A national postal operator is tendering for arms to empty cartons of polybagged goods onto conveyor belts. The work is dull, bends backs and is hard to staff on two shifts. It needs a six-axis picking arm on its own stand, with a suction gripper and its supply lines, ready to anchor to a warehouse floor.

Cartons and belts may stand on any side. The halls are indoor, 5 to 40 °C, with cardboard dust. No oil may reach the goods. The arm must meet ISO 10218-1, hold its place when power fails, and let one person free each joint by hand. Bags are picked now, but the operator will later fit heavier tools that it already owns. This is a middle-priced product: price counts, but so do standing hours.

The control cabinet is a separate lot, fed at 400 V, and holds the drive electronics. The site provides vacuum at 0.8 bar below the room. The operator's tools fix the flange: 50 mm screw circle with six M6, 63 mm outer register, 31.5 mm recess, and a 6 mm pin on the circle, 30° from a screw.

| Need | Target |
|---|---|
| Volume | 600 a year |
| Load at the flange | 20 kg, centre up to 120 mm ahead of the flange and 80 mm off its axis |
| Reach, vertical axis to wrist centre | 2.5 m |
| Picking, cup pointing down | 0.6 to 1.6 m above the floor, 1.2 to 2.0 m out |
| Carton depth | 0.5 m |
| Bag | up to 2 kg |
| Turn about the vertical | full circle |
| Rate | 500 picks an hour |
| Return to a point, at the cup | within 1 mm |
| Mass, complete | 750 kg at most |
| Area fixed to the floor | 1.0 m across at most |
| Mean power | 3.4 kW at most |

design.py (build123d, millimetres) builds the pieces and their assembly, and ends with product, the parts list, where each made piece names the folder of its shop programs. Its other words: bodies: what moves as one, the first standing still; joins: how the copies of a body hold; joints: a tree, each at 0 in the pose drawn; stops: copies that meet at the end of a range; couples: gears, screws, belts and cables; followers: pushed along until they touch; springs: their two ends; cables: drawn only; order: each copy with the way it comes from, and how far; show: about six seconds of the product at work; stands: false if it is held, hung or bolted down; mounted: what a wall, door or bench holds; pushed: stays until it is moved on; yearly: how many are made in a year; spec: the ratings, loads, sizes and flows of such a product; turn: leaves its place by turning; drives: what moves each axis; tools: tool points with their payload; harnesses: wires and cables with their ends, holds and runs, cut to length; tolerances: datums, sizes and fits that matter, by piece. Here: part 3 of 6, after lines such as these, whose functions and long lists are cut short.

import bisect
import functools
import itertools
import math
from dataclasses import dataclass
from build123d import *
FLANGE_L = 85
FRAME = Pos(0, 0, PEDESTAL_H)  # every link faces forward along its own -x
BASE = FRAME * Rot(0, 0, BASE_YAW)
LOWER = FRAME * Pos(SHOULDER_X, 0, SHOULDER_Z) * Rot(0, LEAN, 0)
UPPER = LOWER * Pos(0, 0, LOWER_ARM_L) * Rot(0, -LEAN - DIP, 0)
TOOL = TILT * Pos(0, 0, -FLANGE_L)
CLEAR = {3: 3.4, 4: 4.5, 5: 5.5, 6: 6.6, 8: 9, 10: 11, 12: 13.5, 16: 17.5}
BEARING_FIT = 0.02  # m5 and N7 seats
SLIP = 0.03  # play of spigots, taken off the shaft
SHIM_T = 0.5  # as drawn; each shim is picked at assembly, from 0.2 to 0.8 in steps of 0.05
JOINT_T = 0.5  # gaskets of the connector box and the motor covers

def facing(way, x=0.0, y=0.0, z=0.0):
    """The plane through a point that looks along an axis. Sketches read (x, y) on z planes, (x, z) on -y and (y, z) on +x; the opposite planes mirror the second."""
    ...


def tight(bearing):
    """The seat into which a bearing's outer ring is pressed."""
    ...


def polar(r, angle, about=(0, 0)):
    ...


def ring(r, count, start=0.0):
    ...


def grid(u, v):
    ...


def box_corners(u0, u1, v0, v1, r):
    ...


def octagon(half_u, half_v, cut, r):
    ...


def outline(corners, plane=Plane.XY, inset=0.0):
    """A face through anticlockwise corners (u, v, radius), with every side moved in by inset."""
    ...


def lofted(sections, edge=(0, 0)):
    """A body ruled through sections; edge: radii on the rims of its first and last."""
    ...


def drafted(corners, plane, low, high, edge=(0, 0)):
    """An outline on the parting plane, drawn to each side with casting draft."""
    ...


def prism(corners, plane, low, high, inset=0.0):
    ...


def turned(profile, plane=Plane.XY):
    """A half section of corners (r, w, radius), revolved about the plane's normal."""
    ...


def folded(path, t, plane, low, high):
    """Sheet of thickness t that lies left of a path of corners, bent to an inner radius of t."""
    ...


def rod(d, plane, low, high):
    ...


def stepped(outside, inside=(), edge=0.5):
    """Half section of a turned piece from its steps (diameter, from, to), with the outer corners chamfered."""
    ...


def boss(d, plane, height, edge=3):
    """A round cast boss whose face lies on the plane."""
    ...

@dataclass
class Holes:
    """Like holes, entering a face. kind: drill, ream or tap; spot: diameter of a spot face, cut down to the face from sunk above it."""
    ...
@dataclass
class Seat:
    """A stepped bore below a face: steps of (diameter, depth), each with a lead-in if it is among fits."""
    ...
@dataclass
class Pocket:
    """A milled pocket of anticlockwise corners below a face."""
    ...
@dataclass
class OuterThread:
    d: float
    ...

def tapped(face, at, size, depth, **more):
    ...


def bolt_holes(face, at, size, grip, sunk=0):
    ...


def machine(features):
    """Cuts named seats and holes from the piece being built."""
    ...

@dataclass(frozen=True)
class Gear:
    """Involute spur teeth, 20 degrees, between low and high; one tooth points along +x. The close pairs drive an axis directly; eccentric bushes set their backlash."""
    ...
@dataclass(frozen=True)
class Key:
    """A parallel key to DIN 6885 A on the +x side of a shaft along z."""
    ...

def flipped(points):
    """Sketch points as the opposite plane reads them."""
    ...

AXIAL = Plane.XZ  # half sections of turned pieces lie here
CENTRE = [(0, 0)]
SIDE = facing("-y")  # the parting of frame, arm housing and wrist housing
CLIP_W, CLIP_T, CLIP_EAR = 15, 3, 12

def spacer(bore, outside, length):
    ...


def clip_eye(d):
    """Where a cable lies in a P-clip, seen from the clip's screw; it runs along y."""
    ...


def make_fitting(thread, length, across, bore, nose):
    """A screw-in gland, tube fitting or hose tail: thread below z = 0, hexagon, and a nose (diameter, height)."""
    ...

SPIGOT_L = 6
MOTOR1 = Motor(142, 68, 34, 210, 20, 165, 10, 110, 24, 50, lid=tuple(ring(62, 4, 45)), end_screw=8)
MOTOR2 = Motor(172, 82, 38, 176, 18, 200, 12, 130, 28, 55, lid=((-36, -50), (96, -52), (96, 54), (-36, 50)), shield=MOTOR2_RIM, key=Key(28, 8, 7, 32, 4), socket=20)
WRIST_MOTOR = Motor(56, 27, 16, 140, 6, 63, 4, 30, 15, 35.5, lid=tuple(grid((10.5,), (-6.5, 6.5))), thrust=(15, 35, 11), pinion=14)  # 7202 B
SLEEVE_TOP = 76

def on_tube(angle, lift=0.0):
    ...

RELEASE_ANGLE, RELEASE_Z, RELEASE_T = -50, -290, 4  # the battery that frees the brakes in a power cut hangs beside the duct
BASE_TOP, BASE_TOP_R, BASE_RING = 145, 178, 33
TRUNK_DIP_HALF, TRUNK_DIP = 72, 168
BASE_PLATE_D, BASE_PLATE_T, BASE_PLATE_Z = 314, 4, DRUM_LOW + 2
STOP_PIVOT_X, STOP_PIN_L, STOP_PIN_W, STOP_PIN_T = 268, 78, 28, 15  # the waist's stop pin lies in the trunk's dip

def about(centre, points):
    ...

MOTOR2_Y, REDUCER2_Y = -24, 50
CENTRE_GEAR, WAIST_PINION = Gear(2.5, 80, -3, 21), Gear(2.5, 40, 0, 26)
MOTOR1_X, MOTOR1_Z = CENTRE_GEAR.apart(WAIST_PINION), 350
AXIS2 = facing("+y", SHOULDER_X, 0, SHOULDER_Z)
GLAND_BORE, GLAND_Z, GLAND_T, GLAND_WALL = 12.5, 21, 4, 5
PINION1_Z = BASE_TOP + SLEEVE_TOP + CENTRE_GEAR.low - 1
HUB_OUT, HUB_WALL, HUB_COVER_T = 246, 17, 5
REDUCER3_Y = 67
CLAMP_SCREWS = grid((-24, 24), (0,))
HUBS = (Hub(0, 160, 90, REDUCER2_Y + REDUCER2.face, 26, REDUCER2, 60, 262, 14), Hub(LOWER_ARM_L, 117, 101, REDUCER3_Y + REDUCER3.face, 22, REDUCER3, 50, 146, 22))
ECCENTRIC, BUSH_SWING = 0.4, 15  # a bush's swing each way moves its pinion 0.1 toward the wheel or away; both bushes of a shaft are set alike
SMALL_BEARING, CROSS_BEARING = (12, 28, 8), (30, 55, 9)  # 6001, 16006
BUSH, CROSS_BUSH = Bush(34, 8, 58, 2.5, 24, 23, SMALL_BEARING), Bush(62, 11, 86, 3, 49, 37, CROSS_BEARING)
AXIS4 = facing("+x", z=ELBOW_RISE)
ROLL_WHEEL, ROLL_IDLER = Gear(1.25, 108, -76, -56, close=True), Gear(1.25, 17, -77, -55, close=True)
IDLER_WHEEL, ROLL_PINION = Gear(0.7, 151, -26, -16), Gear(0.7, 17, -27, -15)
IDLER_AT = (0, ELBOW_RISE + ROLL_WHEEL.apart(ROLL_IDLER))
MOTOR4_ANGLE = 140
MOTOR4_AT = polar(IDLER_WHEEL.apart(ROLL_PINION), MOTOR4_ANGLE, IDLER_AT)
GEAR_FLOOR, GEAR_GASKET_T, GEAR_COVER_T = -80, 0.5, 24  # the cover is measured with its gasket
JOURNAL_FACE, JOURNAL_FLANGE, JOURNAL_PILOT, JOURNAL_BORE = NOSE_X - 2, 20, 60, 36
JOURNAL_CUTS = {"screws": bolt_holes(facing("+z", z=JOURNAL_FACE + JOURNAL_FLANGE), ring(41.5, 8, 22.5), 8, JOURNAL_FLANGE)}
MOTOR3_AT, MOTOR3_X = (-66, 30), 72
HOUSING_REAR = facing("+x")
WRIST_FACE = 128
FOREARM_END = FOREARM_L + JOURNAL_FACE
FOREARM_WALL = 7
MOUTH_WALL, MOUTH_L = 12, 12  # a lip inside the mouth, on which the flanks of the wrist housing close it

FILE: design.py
MOUTH_RELIEF = box_corners(42, 60.5, -28, 2, 8)  # in the lip, for a corner of each wrist motor's flange
FOREARM_ROWS = [(WRIST_FACE, 69, 69, 22, 20), (205, 68, 66, 24, 22), (265, 63, 58, 26, 26), (450, 54, 54, 27, 28), (835, 53, 53, 27, 28), (860, 53, 53, 31, 44), (FOREARM_END - 20, 53, 53, 31, 44)]  # x, half width, half height, corner cut, radius
WRIST_SCREWS = grid((-22, 0, 22), (-62, 62))
FOREARM_BAND, BAND_H = (462, 520), 3
SIDE_PANEL, SIDE_PANEL_HALF = box_corners(490, 850, -22, 22, 21), 56.5  # a raised flat on each flank
LEAD_BOSS = facing("+y", 390, 62)  # for the valve lead's clip
SADDLE_Z = 76
SADDLE_SCREWS = grid((190, 330, 470), (15,))
FOREARM_CUTS = {
    "pilot": Seat(facing("+x", FOREARM_END), [(JOURNAL_PILOT, 30)], (JOURNAL_PILOT,)),
    "journal screws": tapped(facing("+x", FOREARM_END), JOURNAL_CUTS["screws"].at, 8, 18),
    "wrist screws": tapped(facing("-x", WRIST_FACE), WRIST_SCREWS, 6, 15),
    "dowels": Holes(facing("-x", WRIST_FACE), [(-37, -61), (37, 61)], 6, 10, "ream"),
    "saddle screws": tapped(facing("+z", z=SADDLE_Z), SADDLE_SCREWS, 6, 11),
    "lead clip": tapped(LEAD_BOSS, CENTRE, 6, 13, through=True),
    **{f"{name} motor relief": Pocket(Plane((WRIST_FACE, 0, 0), (0, side, 0), (-1, 0, 0)), MOUTH_RELIEF, MOUTH_L) for name, side in (("bend", -1), ("turn", 1))},
}


def forearm_section(row, inset=0.0, x=None):
    corners = octagon(*row[1:])
    return outline([corners[0], (row[1] + 0.8, 0), *corners[1:5], (-row[1] - 0.8, 0), *corners[5:]], facing("+x", row[0] if x is None else x), inset)


@functools.cache
def forearm_skin():
    with BuildPart() as skin:
        loft([forearm_section(row) for row in FOREARM_ROWS], ruled=True)
        add(turned([(0, 866), (50, 866), (57, 879, 10), (67, 885, 5), (68, FOREARM_END), (0, FOREARM_END)], facing("+x")))
        loft([forearm_section(FOREARM_ROWS[3], inset, x) for x, inset in ((FOREARM_BAND[0] - 4, 1), (FOREARM_BAND[0], -BAND_H), (FOREARM_BAND[1], -BAND_H), (FOREARM_BAND[1] + 4, 1))], ruled=True)
        add(prism(SIDE_PANEL, SIDE, -70, 70) & drafted(box_corners(WRIST_FACE, FOREARM_END, -SIDE_PANEL_HALF, SIDE_PANEL_HALF, 0), Plane.XY, -30, 30))
        add(boss(20, LEAD_BOSS, 9, 1))
        for x, _ in SADDLE_SCREWS:  # pads for the saddle
            add(drafted(box_corners(x - 13, x + 13, -27, 27, 6), Plane.XY, 40, SADDLE_Z))
    return skin.part


@functools.cache
def forearm_room():
    with BuildPart() as room:
        mouth = [forearm_section(FOREARM_ROWS[0], wall, WRIST_FACE + x) for x, wall in ((-8, MOUTH_WALL), (MOUTH_L, MOUTH_WALL), (MOUTH_L + 20, FOREARM_WALL + 1))]
        loft([*mouth, *[forearm_section(row, FOREARM_WALL) for row in FOREARM_ROWS[1:-1]], forearm_section(FOREARM_ROWS[-1], 18, FOREARM_END - 29)], ruled=True)
        for side in (-1, 1):  # lands for the wrist screws
            add(prism([(110, 55.5 * side), (200, 55.5 * side), (222, 70 * side), (110, 70 * side)][::side], SIDE, -70, 70), mode=Mode.SUBTRACT)
    return room.part


def make_forearm():
    with BuildPart() as forearm:
        add(forearm_skin())
        add(forearm_room(), mode=Mode.SUBTRACT)
        machine(FOREARM_CUTS)
    return forearm.part


WRIST_R, CHEEK_IN, CHEEK_OUT, CHEEK_FLOOR = 76, 35, 62, 50
WRIST_OUTLINE = [(-WRIST_R, -WRIST_R, WRIST_R - 0.1), (24, -WRIST_R, 200), (WRIST_FACE, -69), (WRIST_FACE, 69), (24, WRIST_R, 200), (-WRIST_R, WRIST_R, WRIST_R - 0.1)]
WRIST_FLANGE_X = WRIST_FACE - 18
FORK_GAP = [(-90, -90), (WRIST_FLANGE_X, -90), (WRIST_FLANGE_X, -44, 5), (68, -44, 8), (42, 0, 12), (68, 44, 8), (WRIST_FLANGE_X, 44, 5), (WRIST_FLANGE_X, 90), (-90, 90)]
WRIST_WHEEL, CROSS_PINION = Gear(1.5, 81, 51, 61, close=True), Gear(1.5, 29, 50.5, 61.5, close=True)
CROSS_X = WRIST_WHEEL.apart(CROSS_PINION)
CHEEK_ROOM = (WRIST_WHEEL.tip + 2, 64.5, 93, 26)  # diameter round the wheel; length, height and corner radius round the cross bush
WRIST_HYPOID = 20.5  # 41 and 2 teeth, on a face 9 wide
WRIST_MOTOR_AT = (24, 18)
WRIST_MOTOR_TURN = math.degrees(math.atan2(WRIST_MOTOR_AT[1], WRIST_MOTOR_AT[0]))
HYPOID_FACE, HYPOID_D, HYPOID_HUB, WEB_HALF = 31.3, 60, 29, 11.5
BEND_BEARING = (70, 90, 10)  # 61814
TURN_BEARING, WHEEL_BEARING = (20, 42, 12), (20, 37, 9)  # 7004 A behind the mitre gear and 71904 A under the wheel, back to back
FLANGE_BEARING = (25, 47, 15)  # two 32005, back to back
WEB_TOP = WEB_HALF + BUSH.t
CROSS_RACE, WEB_RACE = CHEEK_FLOOR - CROSS_BUSH.length, WEB_TOP - SMALL_BEARING[2]  # one each side of a hypoid wheel; the inner shim sets the mesh, the outer takes up the end play
THIN_SEAL, FLANGE_SEAL = (70, 78, 5), (40, 47, 4)
WRIST_GASKET_T, WRIST_COVER_T, WRIST_BOSS_D, WRIST_BOSS_H = 0.5, 4, 78, 3
WRIST_COVER = [(-73, -73, 72.9), (24, -73, 200), (WRIST_FACE - 5, -66, 10), (WRIST_FACE - 5, 66, 10), (24, 73, 200), (-73, 73, 72.9)]
WRIST_COVER_SCREWS = [polar(68, a) for a in (100, 140, 180, 220, 260)] + [(x, side * z) for x, z in ((36, 65), (78, 62), (114, 44)) for side in (-1, 1)]
CHEEKS, SIDES = {"bend": facing("-y"), "turn": facing("+y")}, (("bend", -1), ("turn", 1))
WRIST_DOWELS = flipped(FOREARM_CUTS["dowels"].at)
WRIST_CUTS = {
    "screws": bolt_holes(facing("-x", WRIST_FLANGE_X), WRIST_SCREWS, 6, WRIST_FACE - WRIST_FLANGE_X),
    "dowel": Holes(facing("+x", WRIST_FACE), WRIST_DOWELS[:1], 6, 11, "ream"),
    "dowel slot": Pocket(Plane((WRIST_FACE, *WRIST_DOWELS[1]), (0, *WRIST_DOWELS[1]), (1, 0, 0)), box_corners(-3.5, 3.5, -3, 3, 3), 11),  # the second dowel only clocks the wrist
    "web bush screws": tapped(facing("-y", CROSS_X, -WEB_HALF, -ECCENTRIC), BUSH.screws, 5, 2 * WEB_HALF, through=True),
}
for name, sign in SIDES:
    cheek, pad = CHEEKS[name], facing("+x", WRIST_FACE, sign * WRIST_MOTOR_AT[0], sign * WRIST_MOTOR_AT[1])
    bushes = Plane((CROSS_X, 0, -ECCENTRIC), (-sign, 0, 0), cheek.z_dir)
    WRIST_CUTS |= {
        f"{name} bearing": Seat(cheek.offset(CHEEK_FLOOR), [(tight(BEND_BEARING), BEND_BEARING[2]), (THIN_SEAL[1], CHEEK_FLOOR - CHEEK_IN + 0.5)], (tight(BEND_BEARING), THIN_SEAL[1])),
        f"{name} cross bush": Seat(bushes.offset(CHEEK_FLOOR), [(CROSS_BUSH.barrel, CROSS_BUSH.length + 1)], (CROSS_BUSH.barrel,)),
        f"{name} hypoid room": Seat(Plane(cheek.location * Pos(CROSS_X, 0, CROSS_RACE - 1)), [(HYPOID_D + 1, CROSS_RACE - 1 - WEB_HALF)]),
        f"{name} web bush": Seat(bushes.offset(WEB_HALF), [(BUSH.barrel, BUSH.length + 0.5), (26, WEB_HALF + 0.5)], (BUSH.barrel,)),
        f"{name} cross bush screws": tapped(bushes.offset(CHEEK_FLOOR), CROSS_BUSH.screws, 5, 13),
        f"{name} cover screws": tapped(cheek.offset(CHEEK_OUT), WRIST_COVER_SCREWS, 4, 10),
        f"{name} motor seat": Seat(pad, [(WRIST_MOTOR.spigot, SPIGOT_L + 0.5), (19, 36)], (WRIST_MOTOR.spigot,)),
        f"{name} motor screws": tapped(pad, ring(WRIST_MOTOR.circle / 2, 4, 45 + WRIST_MOTOR_TURN), WRIST_MOTOR.screw, 9),
    }
WRIST_COVER_CUTS = {"screws": bolt_holes(facing("+z", z=WRIST_COVER_T - 1), WRIST_COVER_SCREWS, 4, WRIST_COVER_T - 1, 1), "plug": tapped(facing("+z", z=WRIST_COVER_T), grid((CROSS_X,), (0, 32)), 10, WRIST_COVER_T, pitch=1, through=True)}


def cheek_room():
    with BuildSketch() as room:
        Circle(CHEEK_ROOM[0] / 2)
        with Locations((CROSS_X, 0)):
            RectangleRounded(*CHEEK_ROOM[1:])
        with Locations((CROSS_X / 2, 0)):
            Rectangle(CROSS_X, 46)
    return room.sketch.face()


@functools.cache
def wrist_skin(stock=0):
    with BuildPart() as skin:
        add(drafted([(c[0] + 8 * (c[0] == WRIST_FACE), *c[1:]) for c in WRIST_OUTLINE], SIDE, -CHEEK_OUT - stock, CHEEK_OUT + stock))
        split(bisect_by=facing("-x", WRIST_FACE + stock))
    return skin.part


def fork_gap():
    return prism(FORK_GAP, SIDE, -CHEEK_IN, CHEEK_IN)


def make_wrist_housing():
    with BuildPart() as housing:
        add(wrist_skin())
        add(fork_gap(), mode=Mode.SUBTRACT)
        for cheek in CHEEKS.values():
            extrude(cheek.offset(CHEEK_FLOOR) * cheek_room(), CHEEK_OUT - CHEEK_FLOOR, dir=cheek.z_dir, mode=Mode.SUBTRACT)
        machine(WRIST_CUTS)
    return housing.part


def wrist_cover_skin():
    with BuildPart() as skin:
        add(drafted(WRIST_COVER, Plane.XY, 0, WRIST_COVER_T, (0, 1.5)))
        add(boss(WRIST_BOSS_D, Plane.XY.offset(WRIST_COVER_T + WRIST_BOSS_H), WRIST_BOSS_H, 1))
    return skin.part


def wrist_cover_hollow():  # behind the boss
    return turned([(0, 0), (WRIST_BOSS_D / 2 - 2, 0), (WRIST_BOSS_D / 2 - 5, WRIST_BOSS_H, 2), (0, WRIST_BOSS_H)])


def make_wrist_cover():
    with BuildPart() as cover:
        add(wrist_cover_skin())
        add(wrist_cover_hollow(), mode=Mode.SUBTRACT)
        machine(WRIST_COVER_CUTS)
    return cover.part


def make_wrist_gasket():
    with BuildPart() as gasket:
        with BuildSketch():
            add(outline(WRIST_COVER))
            add(cheek_room(), mode=Mode.SUBTRACT)
            with Locations(WRIST_COVER_SCREWS):
                Circle(CLEAR[4] / 2, mode=Mode.SUBTRACT)
        extrude(amount=WRIST_GASKET_T)
    return gasket.part


TONGUE_T, TONGUE_L, TONGUE_W = 3, 95, (-11, 11)  # the harness is tied to it behind the wrist motors
TONGUE_PATH = [(24, -TONGUE_L), (24, 0), (5, 0)]
TONGUE_CUTS = {"foot": bolt_holes(facing("-z", z=-TONGUE_T), WRIST_MOTOR.lid, 3, TONGUE_T)}


def make_tie_bracket():
    with BuildPart() as bracket:
        add(folded(TONGUE_PATH, TONGUE_T, SIDE, *TONGUE_W))
        machine(TONGUE_CUTS)
    return bracket.part


MITRE = (15, 22, 27)  # front, pitch circle and back of the mitre gears, from the wrist centre
MITRE_TIP = 47  # over the teeth
DRIVE_SQUARE, DRIVE_D = 14, 18  # DIN 79 square on both mitre shafts; its turned corners centre the gear
SHAFT_END = MITRE[0] + 0.5
END_THREAD = tapped(facing("-z", z=SHAFT_END), CENTRE, 6, 15)
TILT_R, TILT_HALF, TILT_NOSE, TILT_PILOT = 41, 33, 58, 50
TILT_SCREWS, TILT_DOWELS = [polar(30, a + b) for a in (0, 180) for b in (-40, 0, 40)], ring(30, 2, 20)

SPINDLE_NUT = (20, 32, 6, 4)  # KM4: thread, outside, width, slots
SPINDLE_RIB = (48.5, 52.5)  # between the cups; the sleeve between the cones is ground to give their preload
SPINDLE_CONES = (SPINDLE_RIB[0] - FLANGE_BEARING[2], SPINDLE_RIB[1] + FLANGE_BEARING[2])
SPINDLE_THREAD = (SPINDLE_NUT[0], 1, MITRE[2], SPINDLE_CONES[0] - 0.5)
SPINDLE_RELIEF = (18.4, SPINDLE_THREAD[3], SPINDLE_THREAD[3] + 2)
SPINDLE_SLEEVE = (FLANGE_BEARING[0] + 0.2, 31, SPINDLE_RIB[1] - SPINDLE_RIB[0])
FLANGE_D, FLANGE_T = 63, 12
FLANGE_STEPS = [
    (DRIVE_D - SLIP, SHAFT_END, MITRE[2]),
    (SPINDLE_THREAD[0], MITRE[2], SPINDLE_RELIEF[2]),
    (FLANGE_BEARING[0], SPINDLE_RELIEF[2], SPINDLE_CONES[1]),
    (FLANGE_SEAL[0], SPINDLE_CONES[1], FLANGE_L - FLANGE_T),
    (FLANGE_D, FLANGE_L - FLANGE_T, FLANGE_L),
]
FLANGE_SECTION = stepped(FLANGE_STEPS)
TOOL_SCREWS, TOOL_DOWEL, TOOL_RECESS = ring(25, 6, 30), [(25, 0)], 31.5  # circle, registers and pin of ISO 9409-1 size 50, with this arm's six M6 in place of four
FLANGE_CUTS = {
    "recess": Seat(facing("+z", z=FLANGE_L), [(TOOL_RECESS, 6)], (TOOL_RECESS,)),
    "screws": tapped(facing("+z", z=FLANGE_L), TOOL_SCREWS, 6, FLANGE_T, through=True),
    "dowel": Holes(facing("+z", z=FLANGE_L), TOOL_DOWEL, 6, 8, "ream"),
    "end": END_THREAD,
}
FLANGE_THREADS = {"nut": OuterThread(*SPINDLE_THREAD)}

CAP_SPIGOT, CAP_FOOT, CAP_FACE, CAP_END = 55, 37, TILT_NOSE + SHIM_T, FLANGE_L - FLANGE_T - 1  # the cap carries both flange bearings; its shim sets the mitre gear
CAP_OUTLINE, CAP_SCREWS = box_corners(-TILT_HALF, TILT_HALF, -TILT_HALF, TILT_HALF, 7), grid((-25.5, 25.5), (-25.5, 25.5))
CAP_BORES = [(tight(FLANGE_BEARING), CAP_FOOT, SPINDLE_RIB[0]), (42, *SPINDLE_RIB), (tight(FLANGE_BEARING), SPINDLE_RIB[1], CAP_END)]
CAP_SECTION = stepped([(CAP_SPIGOT - SLIP, CAP_FOOT, CAP_FACE), (90, CAP_FACE, CAP_END)], CAP_BORES)
CAP_CUTS = {"screws": bolt_holes(facing("+z", z=CAP_FACE + 9), CAP_SCREWS, 4, 9, CAP_END - CAP_FACE - 9)}
TILT_CUTS = {
    "nose": Seat(facing("-z", z=-TILT_NOSE), [(CAP_SPIGOT, TILT_NOSE - CAP_FOOT + 1), (MITRE_TIP + 2, TILT_NOSE - 12)], (CAP_SPIGOT,)),
    "cap screws": tapped(facing("-z", z=-TILT_NOSE), CAP_SCREWS, 4, 12),
    "dowels": Holes(CHEEKS["bend"].offset(TILT_HALF), TILT_DOWELS, 5, 9, "ream"),
}
for (name, cheek), size in zip(CHEEKS.items(), (5, 4)):
    TILT_CUTS |= {f"{name} seat": Seat(cheek.offset(TILT_HALF), [(TILT_PILOT, TILT_HALF + 0.5)], (TILT_PILOT,)), f"{name} screws": tapped(cheek.offset(TILT_HALF), TILT_SCREWS, size, 13.5)}

TURN_RACES = (MITRE[2] + 2 * SHIM_T, WRIST_WHEEL.low - WHEEL_BEARING[2])
TURN_RIB = (TURN_RACES[0] + TURN_BEARING[2], TURN_RACES[1])
TURN_SPACER = (TURN_BEARING[0] + 0.2, 25, TURN_RIB[1] - TURN_RIB[0])  # takes the end screw's pull from inner ring to inner ring
TRUNNION_PILOT = (TILT_PILOT - SLIP, TURN_RACES[0], TILT_HALF)
BEND_WHEEL_STEPS, BEND_WHEEL_WEB = [TRUNNION_PILOT, (BEND_BEARING[0], TILT_HALF, CHEEK_FLOOR)], 56
BEND_WHEEL_SECTION = stepped([*BEND_WHEEL_STEPS, (75, CHEEK_FLOOR, WRIST_WHEEL.low), (WRIST_WHEEL.tip, WRIST_WHEEL.low, WRIST_WHEEL.high)], [(36, TURN_RACES[0], BEND_WHEEL_WEB), (104, BEND_WHEEL_WEB, WRIST_WHEEL.high)])
BEND_WHEEL_CUTS = {"screws": bolt_holes(facing("+z", z=BEND_WHEEL_WEB), TILT_SCREWS, 5, BEND_WHEEL_WEB - TILT_HALF), "dowels": Holes(facing("+z", z=BEND_WHEEL_WEB), TILT_DOWELS, 5, BEND_WHEEL_WEB - TILT_HALF, "ream", True)}  # the dowel holes are reamed through into the tilt body, as a pair
TRUNNION_COLLAR = (75, CHEEK_FLOOR + SHIM_T, CHEEK_FLOOR + 2)  # a shim under the collar sets the bend bearings
TRUNNION_STEPS = [TRUNNION_PILOT, (BEND_BEARING[0], TILT_HALF, TRUNNION_COLLAR[1]), TRUNNION_COLLAR]
TRUNNION_BORES = [(TURN_BEARING[1], TURN_RACES[0], TURN_RIB[0]), (33, *TURN_RIB), (WHEEL_BEARING[1], TURN_RIB[1], TRUNNION_COLLAR[2])]
TRUNNION_SECTION = stepped(TRUNNION_STEPS, TRUNNION_BORES)
TRUNNION_CUTS = {"screws": bolt_holes(facing("+z", z=TRUNNION_COLLAR[2]), TILT_SCREWS, 4, TRUNNION_COLLAR[2] - TILT_HALF)}
TURN_WHEEL_STEPS = [(DRIVE_D - SLIP, SHAFT_END, MITRE[2] + SHIM_T), (TURN_BEARING[0], MITRE[2] + SHIM_T, WRIST_WHEEL.low), (WRIST_WHEEL.tip, WRIST_WHEEL.low, WRIST_WHEEL.high)]
TURN_WHEEL_SECTION = stepped(TURN_WHEEL_STEPS)
TURN_WHEEL_DISH = (TURN_SPACER[1], 100, TRUNNION_COLLAR[2] + 5)  # inner and outer diameter and floor: room for the trunnion and its screws
TURN_WHEEL_CUTS = {"end": END_THREAD, "key holes": Holes(facing("+z", z=WRIST_WHEEL.high), TILT_SCREWS, 10, WRIST_WHEEL.high - TURN_WHEEL_DISH[2], through=True)}

CROSS_KEY, CROSS_KEY_AT, CROSS_SHOULDER = Key(17, 5, 5, 20, 3), 27, 35
CROSS_RECESS = (20, CROSS_PINION.high - 6, CROSS_PINION.high)
CROSS_PINION_STEPS = [
    (SMALL_BEARING[0], WEB_RACE, WEB_TOP),
    (CROSS_KEY.shaft + BEARING_FIT, WEB_TOP, CROSS_RACE + 0.5),
    (CROSS_BEARING[0], CROSS_RACE + 0.5, CROSS_RACE + CROSS_BEARING[2]),
    (CROSS_SHOULDER, CROSS_RACE + CROSS_BEARING[2], CROSS_PINION.low),
    (CROSS_PINION.tip, CROSS_PINION.low, CROSS_PINION.high),
]
CROSS_PINION_SECTION = stepped(CROSS_PINION_STEPS, [(0, WEB_RACE, CROSS_RECESS[1]), CROSS_RECESS])
SHIM_RINGS = {"Elbow wheel shim": (25, 35, SHIM_T), "Idler bearing shim": (22, 28, SHIM_T), "Web bearing shim": (22, 28, SHIM_T), "Cross bearing shim": (48, 55, SHIM_T), "Bend bearing shim": (70, 76, SHIM_T), "Mitre shim": (20, 26, 2 * SHIM_T)}


def square_flats(to):
    """What is milled off a mitre shaft's end."""
    with BuildPart() as flats:
        with BuildSketch(Plane.XY.offset(SHAFT_END)):
            Circle(DRIVE_D)
            Rectangle(DRIVE_SQUARE - SLIP, DRIVE_SQUARE - SLIP, mode=Mode.SUBTRACT)
        extrude(amount=to - SHAFT_END)
    return flats.part


def tilt_outline():
    with BuildSketch() as shape:
        Circle(TILT_R)
        Rectangle(2 * TILT_HALF, TILT_NOSE, align=(Align.CENTER, Align.MAX))
        fillet(shape.vertices().filter_by(lambda v: -TILT_NOSE + 1 < v.Y < -1), 12)
    return SIDE * shape.sketch.face()


def make_tilt_body():
    with BuildPart() as body:
        extrude(tilt_outline(), TILT_HALF, both=True)
        machine(TILT_CUTS)
    return body.part


def make_bearing_cap():
    with BuildPart() as cap:
        revolve(outline(CAP_SECTION, AXIAL))
        extrude(outline(CAP_OUTLINE), CAP_END, mode=Mode.INTERSECT)
        machine(CAP_CUTS)
    return cap.part


def make_cap_shim():
    with BuildPart() as shim:
        with BuildSketch():
            add(outline(CAP_OUTLINE))
            Circle(CAP_SPIGOT / 2 + 0.5, mode=Mode.SUBTRACT)
            with Locations(CAP_SCREWS):
                Circle(CLEAR[4] / 2, mode=Mode.SUBTRACT)
        extrude(amount=SHIM_T)
    return shim.part


def make_bend_wheel():
    with BuildPart() as wheel:
        revolve(outline(BEND_WHEEL_SECTION, AXIAL))
        add(WRIST_WHEEL.gaps(), mode=Mode.SUBTRACT)
        machine(BEND_WHEEL_CUTS)
    return wheel.part


def make_trunnion():
    with BuildPart() as trunnion:
        revolve(outline(TRUNNION_SECTION, AXIAL))
        machine(TRUNNION_CUTS)
    return trunnion.part


def make_turn_wheel():
    with BuildPart() as wheel:
        revolve(outline(TURN_WHEEL_SECTION, AXIAL))
        inner, outer, floor = TURN_WHEEL_DISH
        revolve(outline(box_corners(inner / 2, outer / 2, WRIST_WHEEL.low, floor, 0), AXIAL), mode=Mode.SUBTRACT)
        add(WRIST_WHEEL.gaps(), mode=Mode.SUBTRACT)
        add(square_flats(TURN_WHEEL_STEPS[0][2]), mode=Mode.SUBTRACT)
        machine(TURN_WHEEL_CUTS)
    return wheel.part


def make_turn_spacer():
    return spacer(*TURN_SPACER)


@functools.cache
def make_cross_pinion():
    with BuildPart() as pinion:
        revolve(outline(CROSS_PINION_SECTION, AXIAL))
        add(CROSS_PINION.gaps(), mode=Mode.SUBTRACT)
        add(CROSS_KEY.solid(CROSS_KEY_AT), mode=Mode.SUBTRACT)
    return pinion.part


def make_wrist_hypoid_wheel():  # drawn without teeth
    low = WEB_TOP + 1
    with BuildPart() as wheel:
        revolve(outline(stepped([(HYPOID_HUB, low, HYPOID_FACE), (HYPOID_D, HYPOID_FACE, CROSS_RACE - 1), (CROSS_SHOULDER, CROSS_RACE - 1, CROSS_RACE)], [(CROSS_KEY.shaft, low, CROSS_RACE)]), AXIAL))
        add(CROSS_KEY.way(low, CROSS_RACE), mode=Mode.SUBTRACT)
    return wheel.part


def make_tool_flange():
    with BuildPart() as flange:
        revolve(outline(FLANGE_SECTION, AXIAL))
        revolve(outline(box_corners(SPINDLE_RELIEF[0] / 2, SPINDLE_NUT[0], *SPINDLE_RELIEF[1:], 0), AXIAL), mode=Mode.SUBTRACT)
        add(square_flats(MITRE[2]), mode=Mode.SUBTRACT)
        machine(FLANGE_CUTS)
    return flange.part


def make_spindle_sleeve():
    return spacer(*SPINDLE_SLEEVE)


def make_mitre_gear():  # module 2, 22 teeth, drawn to its pitch cone
    front, pitch, back = MITRE
    with BuildPart() as gear:
        revolve(outline([(0, front), (front - 0.2, front), (pitch - 0.2, pitch), (pitch - 0.2, pitch + 2), (19, back - 1), (13, back - 1), (13, back), (0, back)], AXIAL))
        with BuildSketch():
            Circle(DRIVE_D / 2)
            Rectangle(DRIVE_SQUARE, DRIVE_SQUARE, mode=Mode.INTERSECT)
        extrude(amount=back, mode=Mode.SUBTRACT)
    return gear.part


# ---------------------------------------------------------------- hose retractor and valves, on the forearm
CONDUIT_D, HOSE_D, AIR_LINE_D, VALVE_LEAD_D = 48, 34, 10, 4
CONDUIT_GUIDE = 52  # the top clip is wide, so that the retractor draws conduit from the loop behind the elbow
SADDLE_T, SADDLE_X, SADDLE_SKIRT_END = 3, (126, 520), 338
SADDLE_TOP = SADDLE_Z + SADDLE_T
SADDLE_PATH = [(-79, -26), (-79, SADDLE_Z), (28, SADDLE_Z)]
CASE_T, CASE_X, CASE_Y, CASE_Z = 2, (130, 514), (-80, 4), (84, 181)
CASE_PATH = [(CASE_Y[0], CASE_Z[0]), (CASE_Y[0], CASE_Z[1]), (CASE_Y[1], CASE_Z[1]), (CASE_Y[1], CASE_Z[1] - 14)]
CONDUIT_AT = (sum(CASE_Y) / 2, 142)
BLOCK_T, BLOCK_HALF, BLOCK_COLLAR = 20, (CASE_Y[1] - CASE_Y[0]) / 2, (66, 16)
BLOCK_LOW, BLOCK_HIGH = SADDLE_TOP - CONDUIT_AT[1], CASE_Z[1] - CONDUIT_AT[1]
BLOCK_MIDDLES = (CASE_X[0] + BLOCK_T / 2, CASE_X[1] - BLOCK_T / 2)
BLOCK_OUTLINE = box_corners(-BLOCK_HALF, BLOCK_HALF, BLOCK_LOW, BLOCK_HIGH, 4)
GUIDES, GUIDE_D, GUIDE_SUNK = grid((-30, 30), (-32,)), 10, 12
GUIDE_SEATED = GUIDE_SUNK + 1  # the rods end on the floors of their holes
RETRACTOR_ROOM = CASE_X[1] - CASE_X[0] - 2 * BLOCK_T
SLIDER_T, SLIDER_TRAVEL = 35, 180
STOP_SLEEVE = (11, 14, RETRACTOR_ROOM - SLIDER_T - SLIDER_TRAVEL)
SLIDER_OUTLINE = box_corners(-39, 39, -42, 36, 6)
SPRING_D, SPRING_WIRE, SPRING_SEAT, SPRING_FREE = 64, 4, 4, 400  # the conduit runs through the spring and guides it
SPRING_L = RETRACTOR_ROOM - SLIDER_T + 2 * SPRING_SEAT
BLOCK_CUTS = {
    "bore": Seat(facing("-z"), [(SPRING_D + 2, SPRING_SEAT), (CONDUIT_D + 4, BLOCK_T + BLOCK_COLLAR[1] + 0.5)]),
    "guides": Holes(facing("-z"), flipped(GUIDES), GUIDE_D, GUIDE_SUNK, "ream"),
    "foot": tapped(facing("-y", y=BLOCK_LOW), grid((-14, 14), (BLOCK_T / 2,)), 5, 12),
    "top": tapped(facing("+y", y=BLOCK_HIGH), grid((-32, 32), (-BLOCK_T / 2,)), 4, 9),
}
FORK_OUTLINE, FORK_POCKET = box_corners(-32, 32, -13, 35, 6), box_corners(-33, 33, -14, 50, 6)
FORK_T, FORK_SUNK, FORK_SCREWS = 2, 5, grid((-25, 25), (27,))
CONDUIT_ROOT = 43  # the fork sits in a groove of the conduit's corrugation
OUTLET_FACE, OUTLET_T = facing("-x", SLIDER_OUTLINE[0][0], 0, SLIDER_T / 2), 12  # tubes and signals enter the conduit through the slider's far side
OUTLET_PORTS, OUTLET_SOCKET, OUTLET_SCREWS = [(-13, -5.5), (-3, 0), (-13, 5.5)], (10, 0), [(-23, 0), (20, -9)]
OUTLET_WINDOW = box_corners(-18, 16, -10, 10, 4)  # under all three ports and the socket; the conduit's wall is cut away behind it
SLIDER_CUTS = {
    "bore": Seat(facing("+z", z=SLIDER_T), [(SPRING_D + 2, SPRING_SEAT), (CONDUIT_D, SLIDER_T + 0.5)]),
    "guides": Holes(facing("+z", z=SLIDER_T), GUIDES, GUIDE_D + 0.3, SLIDER_T, through=True),
    "fork": tapped(facing("-z", z=FORK_SUNK), flipped(FORK_SCREWS), 4, 12),
    "window": Pocket(OUTLET_FACE, OUTLET_WINDOW, 24),
    "outlet screws": tapped(OUTLET_FACE, OUTLET_SCREWS, 4, 10),
}
VALVE_XS = (392, 420, 448)
MANIFOLD_X, MANIFOLD_Y, MANIFOLD_Z = (345, 516), (-106, -64), (8, SADDLE_Z)
GALLERY = (-90, 48)
PORT_Y = -72
VALVE_L, VALVE_FOOT, VALVE_COIL = 96, 6, 85
SENSOR_PORT, SENSOR_L = facing("+x", MANIFOLD_X[1], PORT_Y - 2, 24), 22  # on the cup's side of the last valve
G1_8, G1_4, G1_2 = (9.73, 0.907), (13.16, 1.337), (20.96, 1.814)  # ISO 228 pipe threads: diameter, pitch
VALVE_PLATE, VALVE_PLATE_T = box_corners(326, 526, -4, 92, 24), 3
MANIFOLD_CUTS = {
    "inlet": tapped(facing("+x", MANIFOLD_X[1]), [GALLERY], G1_2[0], 14, pitch=G1_2[1]),
    "gallery": Holes(facing("+x", MANIFOLD_X[1]), [GALLERY], 14, 130),
    "supply ports": Holes(facing("-z", z=MANIFOLD_Z[0]), grid(VALVE_XS, (-GALLERY[0],)), 6, GALLERY[1] - MANIFOLD_Z[0]),
    "work ports": Holes(facing("-z", z=MANIFOLD_Z[0]), grid(VALVE_XS, (-PORT_Y,)), 6, 58),
    "valve screws": tapped(facing("-z", z=MANIFOLD_Z[0]), [(x + dx, VALVE_COIL + dy) for x in VALVE_XS for dx, dy in ((-8, 15), (8, -15))], 3, 9),
    "outlets": tapped(facing("+z", z=SADDLE_Z), grid(VALVE_XS, (PORT_Y,)), G1_8[0], 9, pitch=G1_8[1]),
    "saddle screws": tapped(facing("+z", z=SADDLE_Z), grid((368, 476), (-96,)), 5, 10),
    "plate screws": tapped(facing("-y", y=MANIFOLD_Y[0]), [(352, 58), (506, 66)], 4, 9),
    "sensor way": Holes(SENSOR_PORT, CENTRE, 7, MANIFOLD_X[1] - VALVE_XS[-1]),
    "sensor": tapped(SENSOR_PORT, CENTRE, G1_8[0], 9, pitch=G1_8[1]),
}
SADDLE_SHELF = [(SADDLE_SKIRT_END, -70), (SADDLE_SKIRT_END + 6, -70), (SADDLE_SKIRT_END + 6, MANIFOLD_Y[0] + 1, 3), (SADDLE_X[1], MANIFOLD_Y[0] + 1, 3), (SADDLE_X[1], SADDLE_PATH[-1][0], 3), (SADDLE_SKIRT_END, SADDLE_PATH[-1][0])]
SADDLE_UP = facing("+z", z=SADDLE_TOP)

SADDLE_CUTS = {
    "forearm": bolt_holes(SADDLE_UP, SADDLE_SCREWS, 6, SADDLE_T),
    "blocks": bolt_holes(facing("-z", z=SADDLE_Z), grid(BLOCK_MIDDLES, [u - CONDUIT_AT[0] for u, _ in BLOCK_CUTS["foot"].at]), 5, SADDLE_T),
    "manifold": bolt_holes(SADDLE_UP, MANIFOLD_CUTS["saddle screws"].at, 5, SADDLE_T),
    "fittings": Holes(SADDLE_UP, MANIFOLD_CUTS["outlets"].at, 22, SADDLE_T, through=True),
    "finger hole": Holes(facing("-y", y=SADDLE_PATH[0][0] - SADDLE_T), [(276, 47)], 26, SADDLE_T, through=True),
}
CASE_CUTS = {
    "screws": bolt_holes(facing("+z", z=CASE_Z[1] + CASE_T), grid(BLOCK_MIDDLES, [u + CONDUIT_AT[0] for u, _ in BLOCK_CUTS["top"].at]), 4, CASE_T),
    "sight holes": Holes(facing("-y", y=CASE_Y[0] - CASE_T), grid((366, 404, 442), (137,)), 24, CASE_T, through=True),
}


def make_saddle():  # rubber trim from the roll covers its cut edges at the cables; it isn't drawn
    with BuildPart() as saddle:
        add(folded(SADDLE_PATH, SADDLE_T, facing("+x"), SADDLE_X[0], SADDLE_SKIRT_END))
        extrude(outline(SADDLE_SHELF, facing("+z", z=SADDLE_Z)), SADDLE_T)
        machine(SADDLE_CUTS)
    return saddle.part


def make_retractor_case():
    with BuildPart() as case:
        add(folded(CASE_PATH, CASE_T, facing("+x"), *CASE_X))
        machine(CASE_CUTS)
    return case.part


@functools.cache
def make_end_block():
    with BuildPart() as block:
        extrude(outline(BLOCK_OUTLINE), BLOCK_T)
        with BuildSketch(Plane.XY.offset(BLOCK_T)):
            Circle(BLOCK_COLLAR[0] / 2)
        extrude(amount=BLOCK_COLLAR[1])
        machine(BLOCK_CUTS)
    return block.part


def make_slider():
    with BuildPart() as slider:
        extrude(outline(SLIDER_OUTLINE), SLIDER_T)
        extrude(outline(FORK_POCKET), FORK_SUNK, mode=Mode.SUBTRACT)
        machine(SLIDER_CUTS)
    return slider.part


def make_conduit_outlet():
    with BuildPart() as outlet:
        extrude(outline(box_corners(-28, 24, -13, 13, 3)), OUTLET_T)
        with Locations(OUTLET_SCREWS):
            Hole(CLEAR[4] / 2)
        with Locations(OUTLET_PORTS):
            Hole(3.5)
    return outlet.part


def make_vacuum_sensor():
    with BuildPart() as sensor:
        add(make_fitting(G1_8[0], 6, 14, 3, (13, SENSOR_L)))
        add(rod(4, Plane.XY, 0, SENSOR_L))
    return sensor.part


def make_conduit_fork():
    with BuildPart() as fork:
        with BuildSketch():
            add(outline(FORK_OUTLINE))
            Circle(CONDUIT_ROOT / 2, mode=Mode.SUBTRACT)
            Rectangle(CONDUIT_ROOT, CONDUIT_ROOT, align=(Align.CENTER, Align.MAX), mode=Mode.SUBTRACT)
            with Locations(FORK_SCREWS):
                Circle(CLEAR[4] / 2, mode=Mode.SUBTRACT)
        extrude(amount=FORK_T)
    return fork.part


def make_stop_sleeve():
    with BuildPart() as sleeve:
        with BuildSketch():
            Circle(STOP_SLEEVE[1] / 2)
            Circle(STOP_SLEEVE[0] / 2, mode=Mode.SUBTRACT)
        extrude(amount=STOP_SLEEVE[2])
    return sleeve.part


def make_retractor_spring():
    with BuildPart() as spring:
        with BuildSketch():
            Circle(SPRING_D / 2)
            Circle(SPRING_D / 2 - SPRING_WIRE, mode=Mode.SUBTRACT)
        extrude(amount=SPRING_L)
    return spring.part


def make_manifold():
    with BuildPart() as block:
        add(prism(box_corners(*MANIFOLD_X, *MANIFOLD_Y, 0), Plane.XY, *MANIFOLD_Z))
        machine(MANIFOLD_CUTS)
    return block.part


VALVE_PLATE_CUTS = {"screws": bolt_holes(facing("+z", z=VALVE_PLATE_T), MANIFOLD_CUTS["plate screws"].at, 4, VALVE_PLATE_T)}


def make_valve_plate():
    with BuildPart() as plate:
        extrude(outline(VALVE_PLATE), VALVE_PLATE_T)
        machine(VALVE_PLATE_CUTS)
    return plate.part


def make_valve():
    foot = facing("+z", 0, VALVE_COIL)
    with BuildPart() as valve:
        extrude(outline(box_corners(-12.5, 12.5, -20, 20, 2), foot), VALVE_FOOT)
        extrude(outline(box_corners(-11, 11, -11, 11, 2), foot), 44)
        add(lofted([outline(box_corners(-12, 12, -11.5, 11.5, 4), foot.offset(z)) for z in (44, 84)], (0, 2)))
        add(rod(12, foot, 84, VALVE_L))
        with Locations([(u - VALVE_XS[0], v) for u, v in MANIFOLD_CUTS["valve screws"].at[:2]]):
            Hole(CLEAR[3] / 2)
    return valve.part


def make_elbow_fitting(thread, length):
    """A push-in elbow; its tube leaves along +x, 12 above the seat."""
    with BuildPart() as elbow:
        revolve(outline(stepped([(thread, -length, 0), (15, 0, 20)], [(6, -length, 14), (0, 14, 20)]), AXIAL))
        add(rod(14, facing("+x", z=12), 4, 18))
        add(rod(7, facing("+x", z=12), 0, 18), mode=Mode.SUBTRACT)
    return elbow.part


# ---------------------------------------------------------------- suction gripper; its pieces count z down from the flange
GRIP = TOOL * Rot(180, 0, 0)
ADAPTER_T, NECK_D, HEAD_Z, AIR_PLATE_Z = 10, 36, (66, 134), 112
HEAD_D, HEAD_FLANGE, HEAD_GROOVE, HEAD_FLAT = 72, (88, 102), (56, 96, 102), 29
HEAD_PILOT = 3
AIR_PLATE_X, AIR_PLATE_Y, AIR_PLATE_T = (-48, 100), (-44, 44), HEAD_Z[1] - AIR_PLATE_Z
AIR_PLATE = [(AIR_PLATE_X[0], AIR_PLATE_Y[0], 24), (30, AIR_PLATE_Y[0], 12), (54, -20, 12), (AIR_PLATE_X[1], -20, 4), (AIR_PLATE_X[1], AIR_PLATE_Y[1], 6), (AIR_PLATE_X[0], AIR_PLATE_Y[1], 10)]
GUIDE_END, STEM_D, STEM_WALL, STEM_Z = 275, 28, 2, (215, 614)
CUP_BLOCK_D, CUP_BLOCK_END = 64, 650
CUP_L, CUP_D = 43, 60
ADAPTER_SECTION = stepped([(TOOL_RECESS - 3 * SLIP, -5, 0), (FLANGE_D, 0, ADAPTER_T), (NECK_D - 3 * SLIP, ADAPTER_T, HEAD_Z[0] + 5)])  # both pilots leave room for their dowels
HEAD_DOWEL = [(-12, 0)]
ADAPTER_CUTS = {
    "screws": bolt_holes(facing("+z", z=ADAPTER_T), TOOL_SCREWS, 6, ADAPTER_T),
    "flange dowel": Holes(facing("+z", z=ADAPTER_T), TOOL_DOWEL, 6, ADAPTER_T, "ream", True),
    "tie screw": tapped(facing("+z", z=HEAD_Z[0] + 5), CENTRE, 10, 22),
    "head dowel": Holes(facing("+z", z=HEAD_Z[0] + 5), HEAD_DOWEL, 6, 8, "ream"),
}
HEAD_SECTION = stepped([(HEAD_D, HEAD_Z[0], HEAD_FLANGE[1]), (*HEAD_FLANGE, AIR_PLATE_Z), (NECK_D - 3 * SLIP, AIR_PLATE_Z, AIR_PLATE_Z + HEAD_PILOT)], [(NECK_D, HEAD_Z[0], HEAD_Z[0] + 5), (CLEAR[10], HEAD_Z[0] + 5, AIR_PLATE_Z + HEAD_PILOT)])
HEAD_CUTS = {
    "dowel": Holes(facing("-z", z=HEAD_Z[0] + 5), HEAD_DOWEL, 6, 9, "ream"),
    "bracket screws": tapped(facing("+y", y=HEAD_FLAT, z=86), grid((-13, 13), (0,)), 5, 10),
    "plate screws": tapped(facing("+z", z=AIR_PLATE_Z), ring(37, 4, 45), 5, AIR_PLATE_Z - HEAD_FLANGE[1], through=True),
}
AIR_GALLERY, AIR_PITCH = (88, 14, AIR_PLATE_Z + AIR_PLATE_T / 2), 19  # where the plate's two galleries cross; they join three lines from the valves to three for the cup
AIR_INLETS = [(AIR_GALLERY[0], AIR_GALLERY[1] + k * AIR_PITCH) for k in (-1, 0, 1)]
AIR_WAYS = [(57 + k * AIR_PITCH, AIR_GALLERY[1]) for k in (-1, 0, 1)]
GAUGE_PORT, GAUGE_D, GAUGE_L = facing("+y", -15, AIR_PLATE_Y[1], AIR_GALLERY[2]), 27, 18
GALLERY_MOUTHS = {  # and the depth of each
    "rear": (facing("+x", AIR_PLATE_X[1], *AIR_GALLERY[1:]), 76),
    "front": (facing("-x", AIR_PLATE_X[0], *AIR_GALLERY[1:]), 76),
    "far": (facing("-y", AIR_GALLERY[0], AIR_PLATE[3][1], AIR_GALLERY[2]), 53),
}
AIR_PLATE_CUTS = {
    "pilot": Seat(facing("-z", z=AIR_PLATE_Z), [(NECK_D, HEAD_PILOT + 1)], (NECK_D,)),
    "tie screw": bolt_holes(facing("-z", z=AIR_PLATE_Z), CENTRE, 10, AIR_PLATE_T),
    "air in": tapped(facing("-z", z=AIR_PLATE_Z), flipped(AIR_INLETS), G1_8[0], 9, pitch=G1_8[1]),
    "guide": Seat(facing("+z", z=HEAD_Z[1]), [(NECK_D, 5)], (NECK_D,)),
    "screws": bolt_holes(facing("+z", z=HEAD_Z[1]), HEAD_CUTS["plate screws"].at, 5, AIR_PLATE_T),
    "air out": tapped(facing("+z", z=HEAD_Z[1]), AIR_WAYS, G1_8[0], 9, pitch=G1_8[1]),
    "gauge way": Holes(GAUGE_PORT, CENTRE, 5, AIR_PLATE_Y[1] - AIR_GALLERY[1]),
    "gauge": tapped(GAUGE_PORT, CENTRE, G1_8[0], 9, pitch=G1_8[1]),
}
for name, (mouth, depth) in GALLERY_MOUTHS.items():
    AIR_PLATE_CUTS |= {f"{name} gallery": Holes(mouth, CENTRE, 8, depth), f"{name} plug": tapped(mouth, CENTRE, G1_8[0], 7, pitch=G1_8[1])}
TIE_SEAT = 153
STEM_STROKE, STEM_PIN_Z, STEM_SCREW_Z = 25, 244, STEM_Z[1] - 14  # the stem gives against a spring; a pin in its slots keeps it in and straight
STEM_SLOT_W, STEM_BUSH = 6.2, (STEM_D + 0.08, 32.05, 15)
STEM_TRACK_D, STEM_TRACK_END = STEM_D - 0.1, GUIDE_END + STEM_STROKE + 2  # the drawn tube is turned true where it slides in the bushes
STEM_SECTION = stepped([(STEM_TRACK_D, STEM_Z[0], STEM_TRACK_END), (STEM_D, STEM_TRACK_END, STEM_Z[1])], [(STEM_D - 2 * STEM_WALL, *STEM_Z)], 0)
STEM_SPRING_D, STEM_SPRING_WIRE, STEM_SPRING_L, STEM_SPRING_FREE = 27.5, 1.8, STEM_Z[0] - TIE_SEAT, 80
GUIDE_SECTION = [(5.5, HEAD_Z[1] - 4), (17.5, HEAD_Z[1] - 4), ((NECK_D - SLIP) / 2, HEAD_Z[1] - 3.5), ((NECK_D - SLIP) / 2, HEAD_Z[1]), (27, HEAD_Z[1]), (27, 215), (21, 232), (21, GUIDE_END - 1), (20, GUIDE_END), (16.5, GUIDE_END), (16, GUIDE_END - 0.5), (16, STEM_Z[0]), (14.5, STEM_Z[0]), (14.5, TIE_SEAT), (5.5, TIE_SEAT)]
GUIDE_CUTS = {"pin": Holes(facing("-y", y=-21), [(0, STEM_PIN_Z)], 6, 42, "ream", True)}
STEM_CUTS = {"bottom": bolt_holes(facing("-y", y=-STEM_D / 2), [(0, STEM_SCREW_Z)], 5, 4)}
CUP_BLOCK_SECTION = stepped([(STEM_D - 2 * STEM_WALL - 0.2, STEM_Z[1] - 28, STEM_Z[1]), (CUP_BLOCK_D, STEM_Z[1], CUP_BLOCK_END - 6), (42, CUP_BLOCK_END - 6, CUP_BLOCK_END)], edge=1)
CUP_PORT_ANGLES = (170, 122, 74)
CUP_BLOCK_CUTS = {
    "ports": tapped(facing("-z", z=STEM_Z[1]), [polar(24, -a) for a in CUP_PORT_ANGLES], G1_8[0], 14, pitch=G1_8[1]),
    "cup": tapped(facing("+z", z=CUP_BLOCK_END), CENTRE, G1_4[0], 15, pitch=G1_4[1]),
    "stem screw": tapped(facing("-y", y=-12), [(0, STEM_SCREW_Z)], 5, 13),
}
for a in CUP_PORT_ANGLES:  # galleries, plugged with set screws in sealant, join the ports to the cup
    rim = Plane((*polar(CUP_BLOCK_D / 2, a), STEM_Z[1] + 18), z_dir=(*polar(1, a), 0))
    CUP_BLOCK_CUTS |= {f"gallery {a}": Holes(rim, CENTRE, 5, 29), f"plug {a}": tapped(rim, CENTRE, 6, 5)}
HOSE_END_AT, HOSE_END_X = (-58, -32), (-30, 4)  # y and z of the conduit's end in the tool's frame
HOSE_END_PORTS = about(HOSE_END_AT, [(14, 8), (12, -4), (6, -15)])
HOSE_END_CUTS = {"foot": tapped(facing("-z", sum(HOSE_END_X) / 2, HOSE_END_AT[0], -HEAD_Z[0]), grid((0,), (-12, 12)), 5, 9)}
CONDUIT_BRACKET_T, CONDUIT_BRACKET_X = 3, (-32, 20)
CONDUIT_BRACKET_PATH = [(HEAD_FLAT, HEAD_GROOVE[1]), (HEAD_FLAT, HEAD_Z[0]), (78, HEAD_Z[0])]
CONDUIT_BRACKET_CUTS = {
    "foot": bolt_holes(HEAD_CUTS["bracket screws"].face.offset(CONDUIT_BRACKET_T), HEAD_CUTS["bracket screws"].at, 5, CONDUIT_BRACKET_T),
    "hose end": bolt_holes(facing("+z", sum(HOSE_END_X) / 2, -HOSE_END_AT[0], HEAD_Z[0] + CONDUIT_BRACKET_T), HOSE_END_CUTS["foot"].at, 5, CONDUIT_BRACKET_T),
}


def make_gripper_adapter():
    with BuildPart() as adapter:
        revolve(outline(ADAPTER_SECTION, AXIAL))
        machine(ADAPTER_CUTS)
    return adapter.part


def make_gripper_head():
    with BuildPart() as head:
        revolve(outline(HEAD_SECTION, AXIAL))
        revolve(outline(box_corners(HEAD_GROOVE[0] / 2, HEAD_D, *HEAD_GROOVE[1:], 0), AXIAL), mode=Mode.SUBTRACT)
        add(prism(box_corners(-HEAD_D, HEAD_D, HEAD_FLAT, HEAD_D, 0), Plane.XY, HEAD_Z[0], HEAD_GROOVE[1]), mode=Mode.SUBTRACT)
        machine(HEAD_CUTS)
    return head.part


def make_air_plate():
    with BuildPart() as plate:
        extrude(outline(AIR_PLATE, Plane.XY.offset(AIR_PLATE_Z)), AIR_PLATE_T)
        machine(AIR_PLATE_CUTS)
    return plate.part


def make_conduit_bracket():
    with BuildPart() as bracket:
        add(folded(CONDUIT_BRACKET_PATH, CONDUIT_BRACKET_T, facing("+x"), *CONDUIT_BRACKET_X))
        machine(CONDUIT_BRACKET_CUTS)
    return bracket.part


def make_vacuum_gauge():
    with BuildPart() as gauge:
        add(make_fitting(G1_8[0], 6, 12, 3, (11, 8)))
        revolve(outline(stepped([(GAUGE_D, 7, GAUGE_L)], [(0, 7, GAUGE_L - 1), (GAUGE_D - 4, GAUGE_L - 1, GAUGE_L)]), AXIAL))
    return gauge.part


def make_stem_guide():
    with BuildPart() as guide:
        revolve(outline(GUIDE_SECTION, AXIAL))
        machine(GUIDE_CUTS)
    return guide.part


def make_stem():
    with BuildPart() as stem:
        revolve(outline(STEM_SECTION, AXIAL))
        with BuildSketch(SIDE), Locations((0, STEM_PIN_Z + STEM_STROKE / 2)):
            SlotOverall(STEM_STROKE + GUIDE_CUTS["pin"].d, STEM_SLOT_W, rotation=90)
        extrude(amount=STEM_D, both=True, mode=Mode.SUBTRACT)
        machine(STEM_CUTS)
    return stem.part


def make_stem_spring():
    return spacer(STEM_SPRING_D - 2 * STEM_SPRING_WIRE, STEM_SPRING_D, STEM_SPRING_L)


def make_cup_block():
    with BuildPart() as block:
        revolve(outline(CUP_BLOCK_SECTION, AXIAL))
        machine(CUP_BLOCK_CUTS)
    return block.part


def make_suction_cup():
    outside = [(8.3, 6), (8.3, 14), (27.5, 22), (27.5, 24), (17, 32), (CUP_D / 2, CUP_L)]
    with BuildPart() as cup:
        revolve(outline(outside + [(r - 2.8, z) for r, z in outside[::-1]], AXIAL))
    return cup.part


def make_hose_end():
    with BuildPart() as end:
        add(prism(box_corners(HOSE_END_X[0] + 3, HOSE_END_X[1] - 3, HOSE_END_AT[0] - 19, HOSE_END_AT[0] + 19, 3), Plane.XY, -HEAD_Z[0], HOSE_END_AT[1]))
        add(turned(stepped([(CONDUIT_D + 10, *HOSE_END_X)], edge=1.5), facing("+x", 0, *HOSE_END_AT)))
        add(rod(CONDUIT_D, facing("+x", 0, *HOSE_END_AT), HOSE_END_X[0], -8), mode=Mode.SUBTRACT)
        machine(HOSE_END_CUTS | {"ports": Holes(facing("+x", HOSE_END_X[1]), HOSE_END_PORTS, 7, 12, through=True)})
    return end.part


# ---------------------------------------------------------------- where each copy goes, in the order of assembly
PLACES, BODIES = {}, {"base": []}


def fit(body, piece, *places):
    """Places copies of a piece on a body, and gives their names."""
    had = PLACES.setdefault(piece, [])
    names = [f"{piece}-{len(had) + k + 1}" for k in range(len(places))]
    had += places
    BODIES.setdefault(body, []).extend(names)
    return names


def point(place, x=0.0, y=0.0, z=0.0):
    return [round(v, 3) for v in (place * Pos(x, y, z)).position]


def way(place, x=0.0, y=0.0, z=0.0):
    return [round(v, 6) for v in ((place * Pos(x, y, z)).position - place.position).normalized()]


def put(copies, place, travel):
    """A step: the copies come along the z of a place, from below it if the travel is negative."""
    return {"put": copies, "from": way(place, z=travel), "travel": abs(travel)}


def step(body, piece, travel, *places):
    return put(fit(body, piece, *places), places[0], travel)


def first(body, piece, place):
    return {"put": fit(body, piece, place)}


def group(name, place, travel, *steps):
    return [{"group": name, "steps": list(steps)}, put([f"@{name}"], place, travel)]


def fastener(size, length, head="Cap"):
    """Screws from M4 up are set with medium thread lock, which also seals those that end in oil."""
    return f"{head} screw M{size}x{length}" + ", thread lock" * (size > 3)


def in_holes(body, piece, travel, place, holes, lift=0.0):
    return step(body, piece, travel, *[place * at for at in holes.places(lift)])


def screws(body, size, length, place, holes, lift=0.0, head="Cap"):
    return in_holes(body, fastener(size, length, head), length + 2, place, holes, lift)


def then(straight, aside):
    """The same step, come from one side first."""
    return {"put": straight["put"], "path": [[straight["travel"] * v for v in straight["from"]], aside]}


def key_step(body, piece, place, travel=20):
    return {"put": fit(body, piece, place), "from": way(place, x=1), "travel": travel}


def plugs(body, place, holes):
    return step(body, "Oil plug", 20, *[place * at for at in holes.places()])


def rings(name, outer_body, inner_body, travel, place):
    return put(fit(outer_body, f"{name} outer ring", place) + fit(inner_body, f"{name} inner ring", place), place, travel)


def motor(name, m, body, rotor_body, place, rotor=None):
    fixed = [copy for part in ("stator", "brake", "resolver") for copy in fit(body, f"{name} {part}", place)]
    fixed += [copy for z in m.races for copy in fit(body, f"{name} thrust bearing", place * Pos(0, 0, z))]
    return {"put": fixed + fit(body, f"{name} O-ring", place * Pos(0, 0, SPIGOT_L / 2)) + fit(rotor_body, f"{name} rotor", place if rotor is None else rotor)}


REDUCER_SEAL_W = 6.5


def reducer(name, r, bodies, place, output):
    case, carrier, shaft = bodies
    fixed = fit(case, f"{name} case", place) + fit(case, f"{name} main bearing", *[place * Pos(0, 0, z) for z in r.races])
    fixed += fit(case, f"{name} seal", place * Pos(0, 0, r.front - REDUCER_SEAL_W)) + fit(case, f"{name} O-ring", place * Pos(0, 0, -5))
    turning = fit(carrier, f"{name} carrier", output) + fit(carrier, f"{name} cycloid disc", *[output * Pos(0, 0, z) for z in (r.gap[0], sum(r.gap) / 2 + 0.5)])
    turning += fit(carrier, f"{name} output O-ring", output * Pos(0, 0, r.output_ring[1]))
    if r.through:
        fixed += fit(case, f"{name} lower seal", place * Pos(0, 0, -r.spigot))
        turning += fit(carrier, f"{name} input seal", output * Pos(0, 0, r.back))
    return fixed + turning + fit(shaft, f"{name} input", output if r.through else place)


EYES = {}


def clip(name, body, d, place, length=12, nut=0):
    """A P-clip and its screw; on thin sheet a nut lies so far under it. The name finds its eye again."""
    steps = [step(body, f"P-clip {d}", d + 12, place), step(body, fastener(6, length), length + 2, place * Pos(0, 0, CLIP_T))]
    EYES[name] = body, steps[0]["put"][0], place * clip_eye(d)
    return steps + ([step(body, "Nut M6", 10, place * Pos(0, 0, -nut) * FLIP)] if nut else [])


def eccentric_bush(body, place, shim, travel):
    """A bush, its two screws, and the shim on the floor of its seat."""
    return [
        step(body, "Eccentric bush", travel, place),
        step(body, fastener(5, 10), 12, *[place * Pos(*at, BUSH.t) for at in BUSH.screws]),
        step(body, shim, travel, place * Pos(0, ECCENTRIC, BUSH.t - SMALL_BEARING[2] - SHIM_T)),
    ]


def earth_stud(body, place):
    return [step(body, "Earth washer", 10, place), step(body, "Earth screw", 14, place * Pos(0, 0, 1.6))]


def hood(name, cover, place):
    return [
        step("frame", f"{name} gasket", -30, place),
        step("frame", f"{name} cover", -70, place),
        then(screws("frame", 5, cover.depth + 5, place, cover.cuts["screws"]) | {"travel": cover.depth + 12}, [0, -500, 0]),
        step("frame", "Cable gland", 12, place * cover.side.location),
        screws("frame", 4, 10, place, cover.cuts["gland"], GLAND_T, "Button"),
    ]


def hub_closing(name, hub, place):
    halves = [s for half in (place, place * Rot(0, 0, 180)) for s in (step("lower arm", name, 20, half), screws("lower arm", 5, 12, half, hub.cover_cuts["rim"]))]
    return [*halves, step("lower arm", "Harness clamp", 20, place * Pos(0, 0, HUB_COVER_T)), step("lower arm", fastener(5, 10), 12, *[place * Pos(*at, HUB_COVER_T + 5) for at in CLAMP_SCREWS])]


FLIP = Rot(180, 0, 0)
AT_REDUCER1, AT_CENTRE_GEAR = BASE * Pos(0, 0, BASE_TOP), FRAME * Pos(0, 0, BASE_TOP + SLEEVE_TOP)
AT_BASE_PLATE = BASE * Pos(0, 0, BASE_PLATE_Z)
AT_RELEASE = BASE * on_tube(RELEASE_ANGLE).location * Pos(0, RELEASE_Z)
AT_STOP_PIN = BASE * Pos(STOP_PIVOT_X, 0, TRUNK_DIP)
AT_MOTOR1 = FRAME * Pos(MOTOR1_X, 0, MOTOR1_Z) * FLIP * Rot(0, 0, 90)
AT_PINION1 = FRAME * Pos(MOTOR1_X, 0, PINION1_Z) * Rot(0, 0, WAIST_PINION.meshed(CENTRE_GEAR, 0, 0))
AT_MOTOR2, AT_REDUCER2 = (FRAME * AXIS2.offset(y).location for y in (MOTOR2_Y, REDUCER2_Y))
AT_HOOD1, AT_HOOD2 = (place * Pos(0, 0, -m.length - JOINT_T) for m, place in ((MOTOR1, AT_MOTOR1), (MOTOR2, AT_MOTOR2)))
AT_HUB_COVERS = [LOWER * hub.axis.offset(HUB_OUT).location for hub in HUBS]
AT_REDUCER3 = UPPER * facing("+y", y=REDUCER3_Y).location
AT_MOTOR3 = UPPER * facing("-x", MOTOR3_X + SHIM_T, *MOTOR3_AT).location * Rot(0, 0, -90)
AT_MOTOR4 = UPPER * facing("-x", GEAR_COVER_T, *MOTOR4_AT).location * Rot(0, 0, 90)
REAR, ROLL = UPPER * HOUSING_REAR.location, UPPER * AXIS4.location
IDLER_TURN = ROLL_IDLER.meshed(ROLL_WHEEL, 0, 90)
AT_IDLER = REAR * Pos(*IDLER_AT) * Rot(0, 0, IDLER_TURN)
AT_ROLL_PINION = REAR * Pos(*MOTOR4_AT) * Rot(0, 0, ROLL_PINION.meshed(IDLER_WHEEL, IDLER_TURN, MOTOR4_ANGLE))
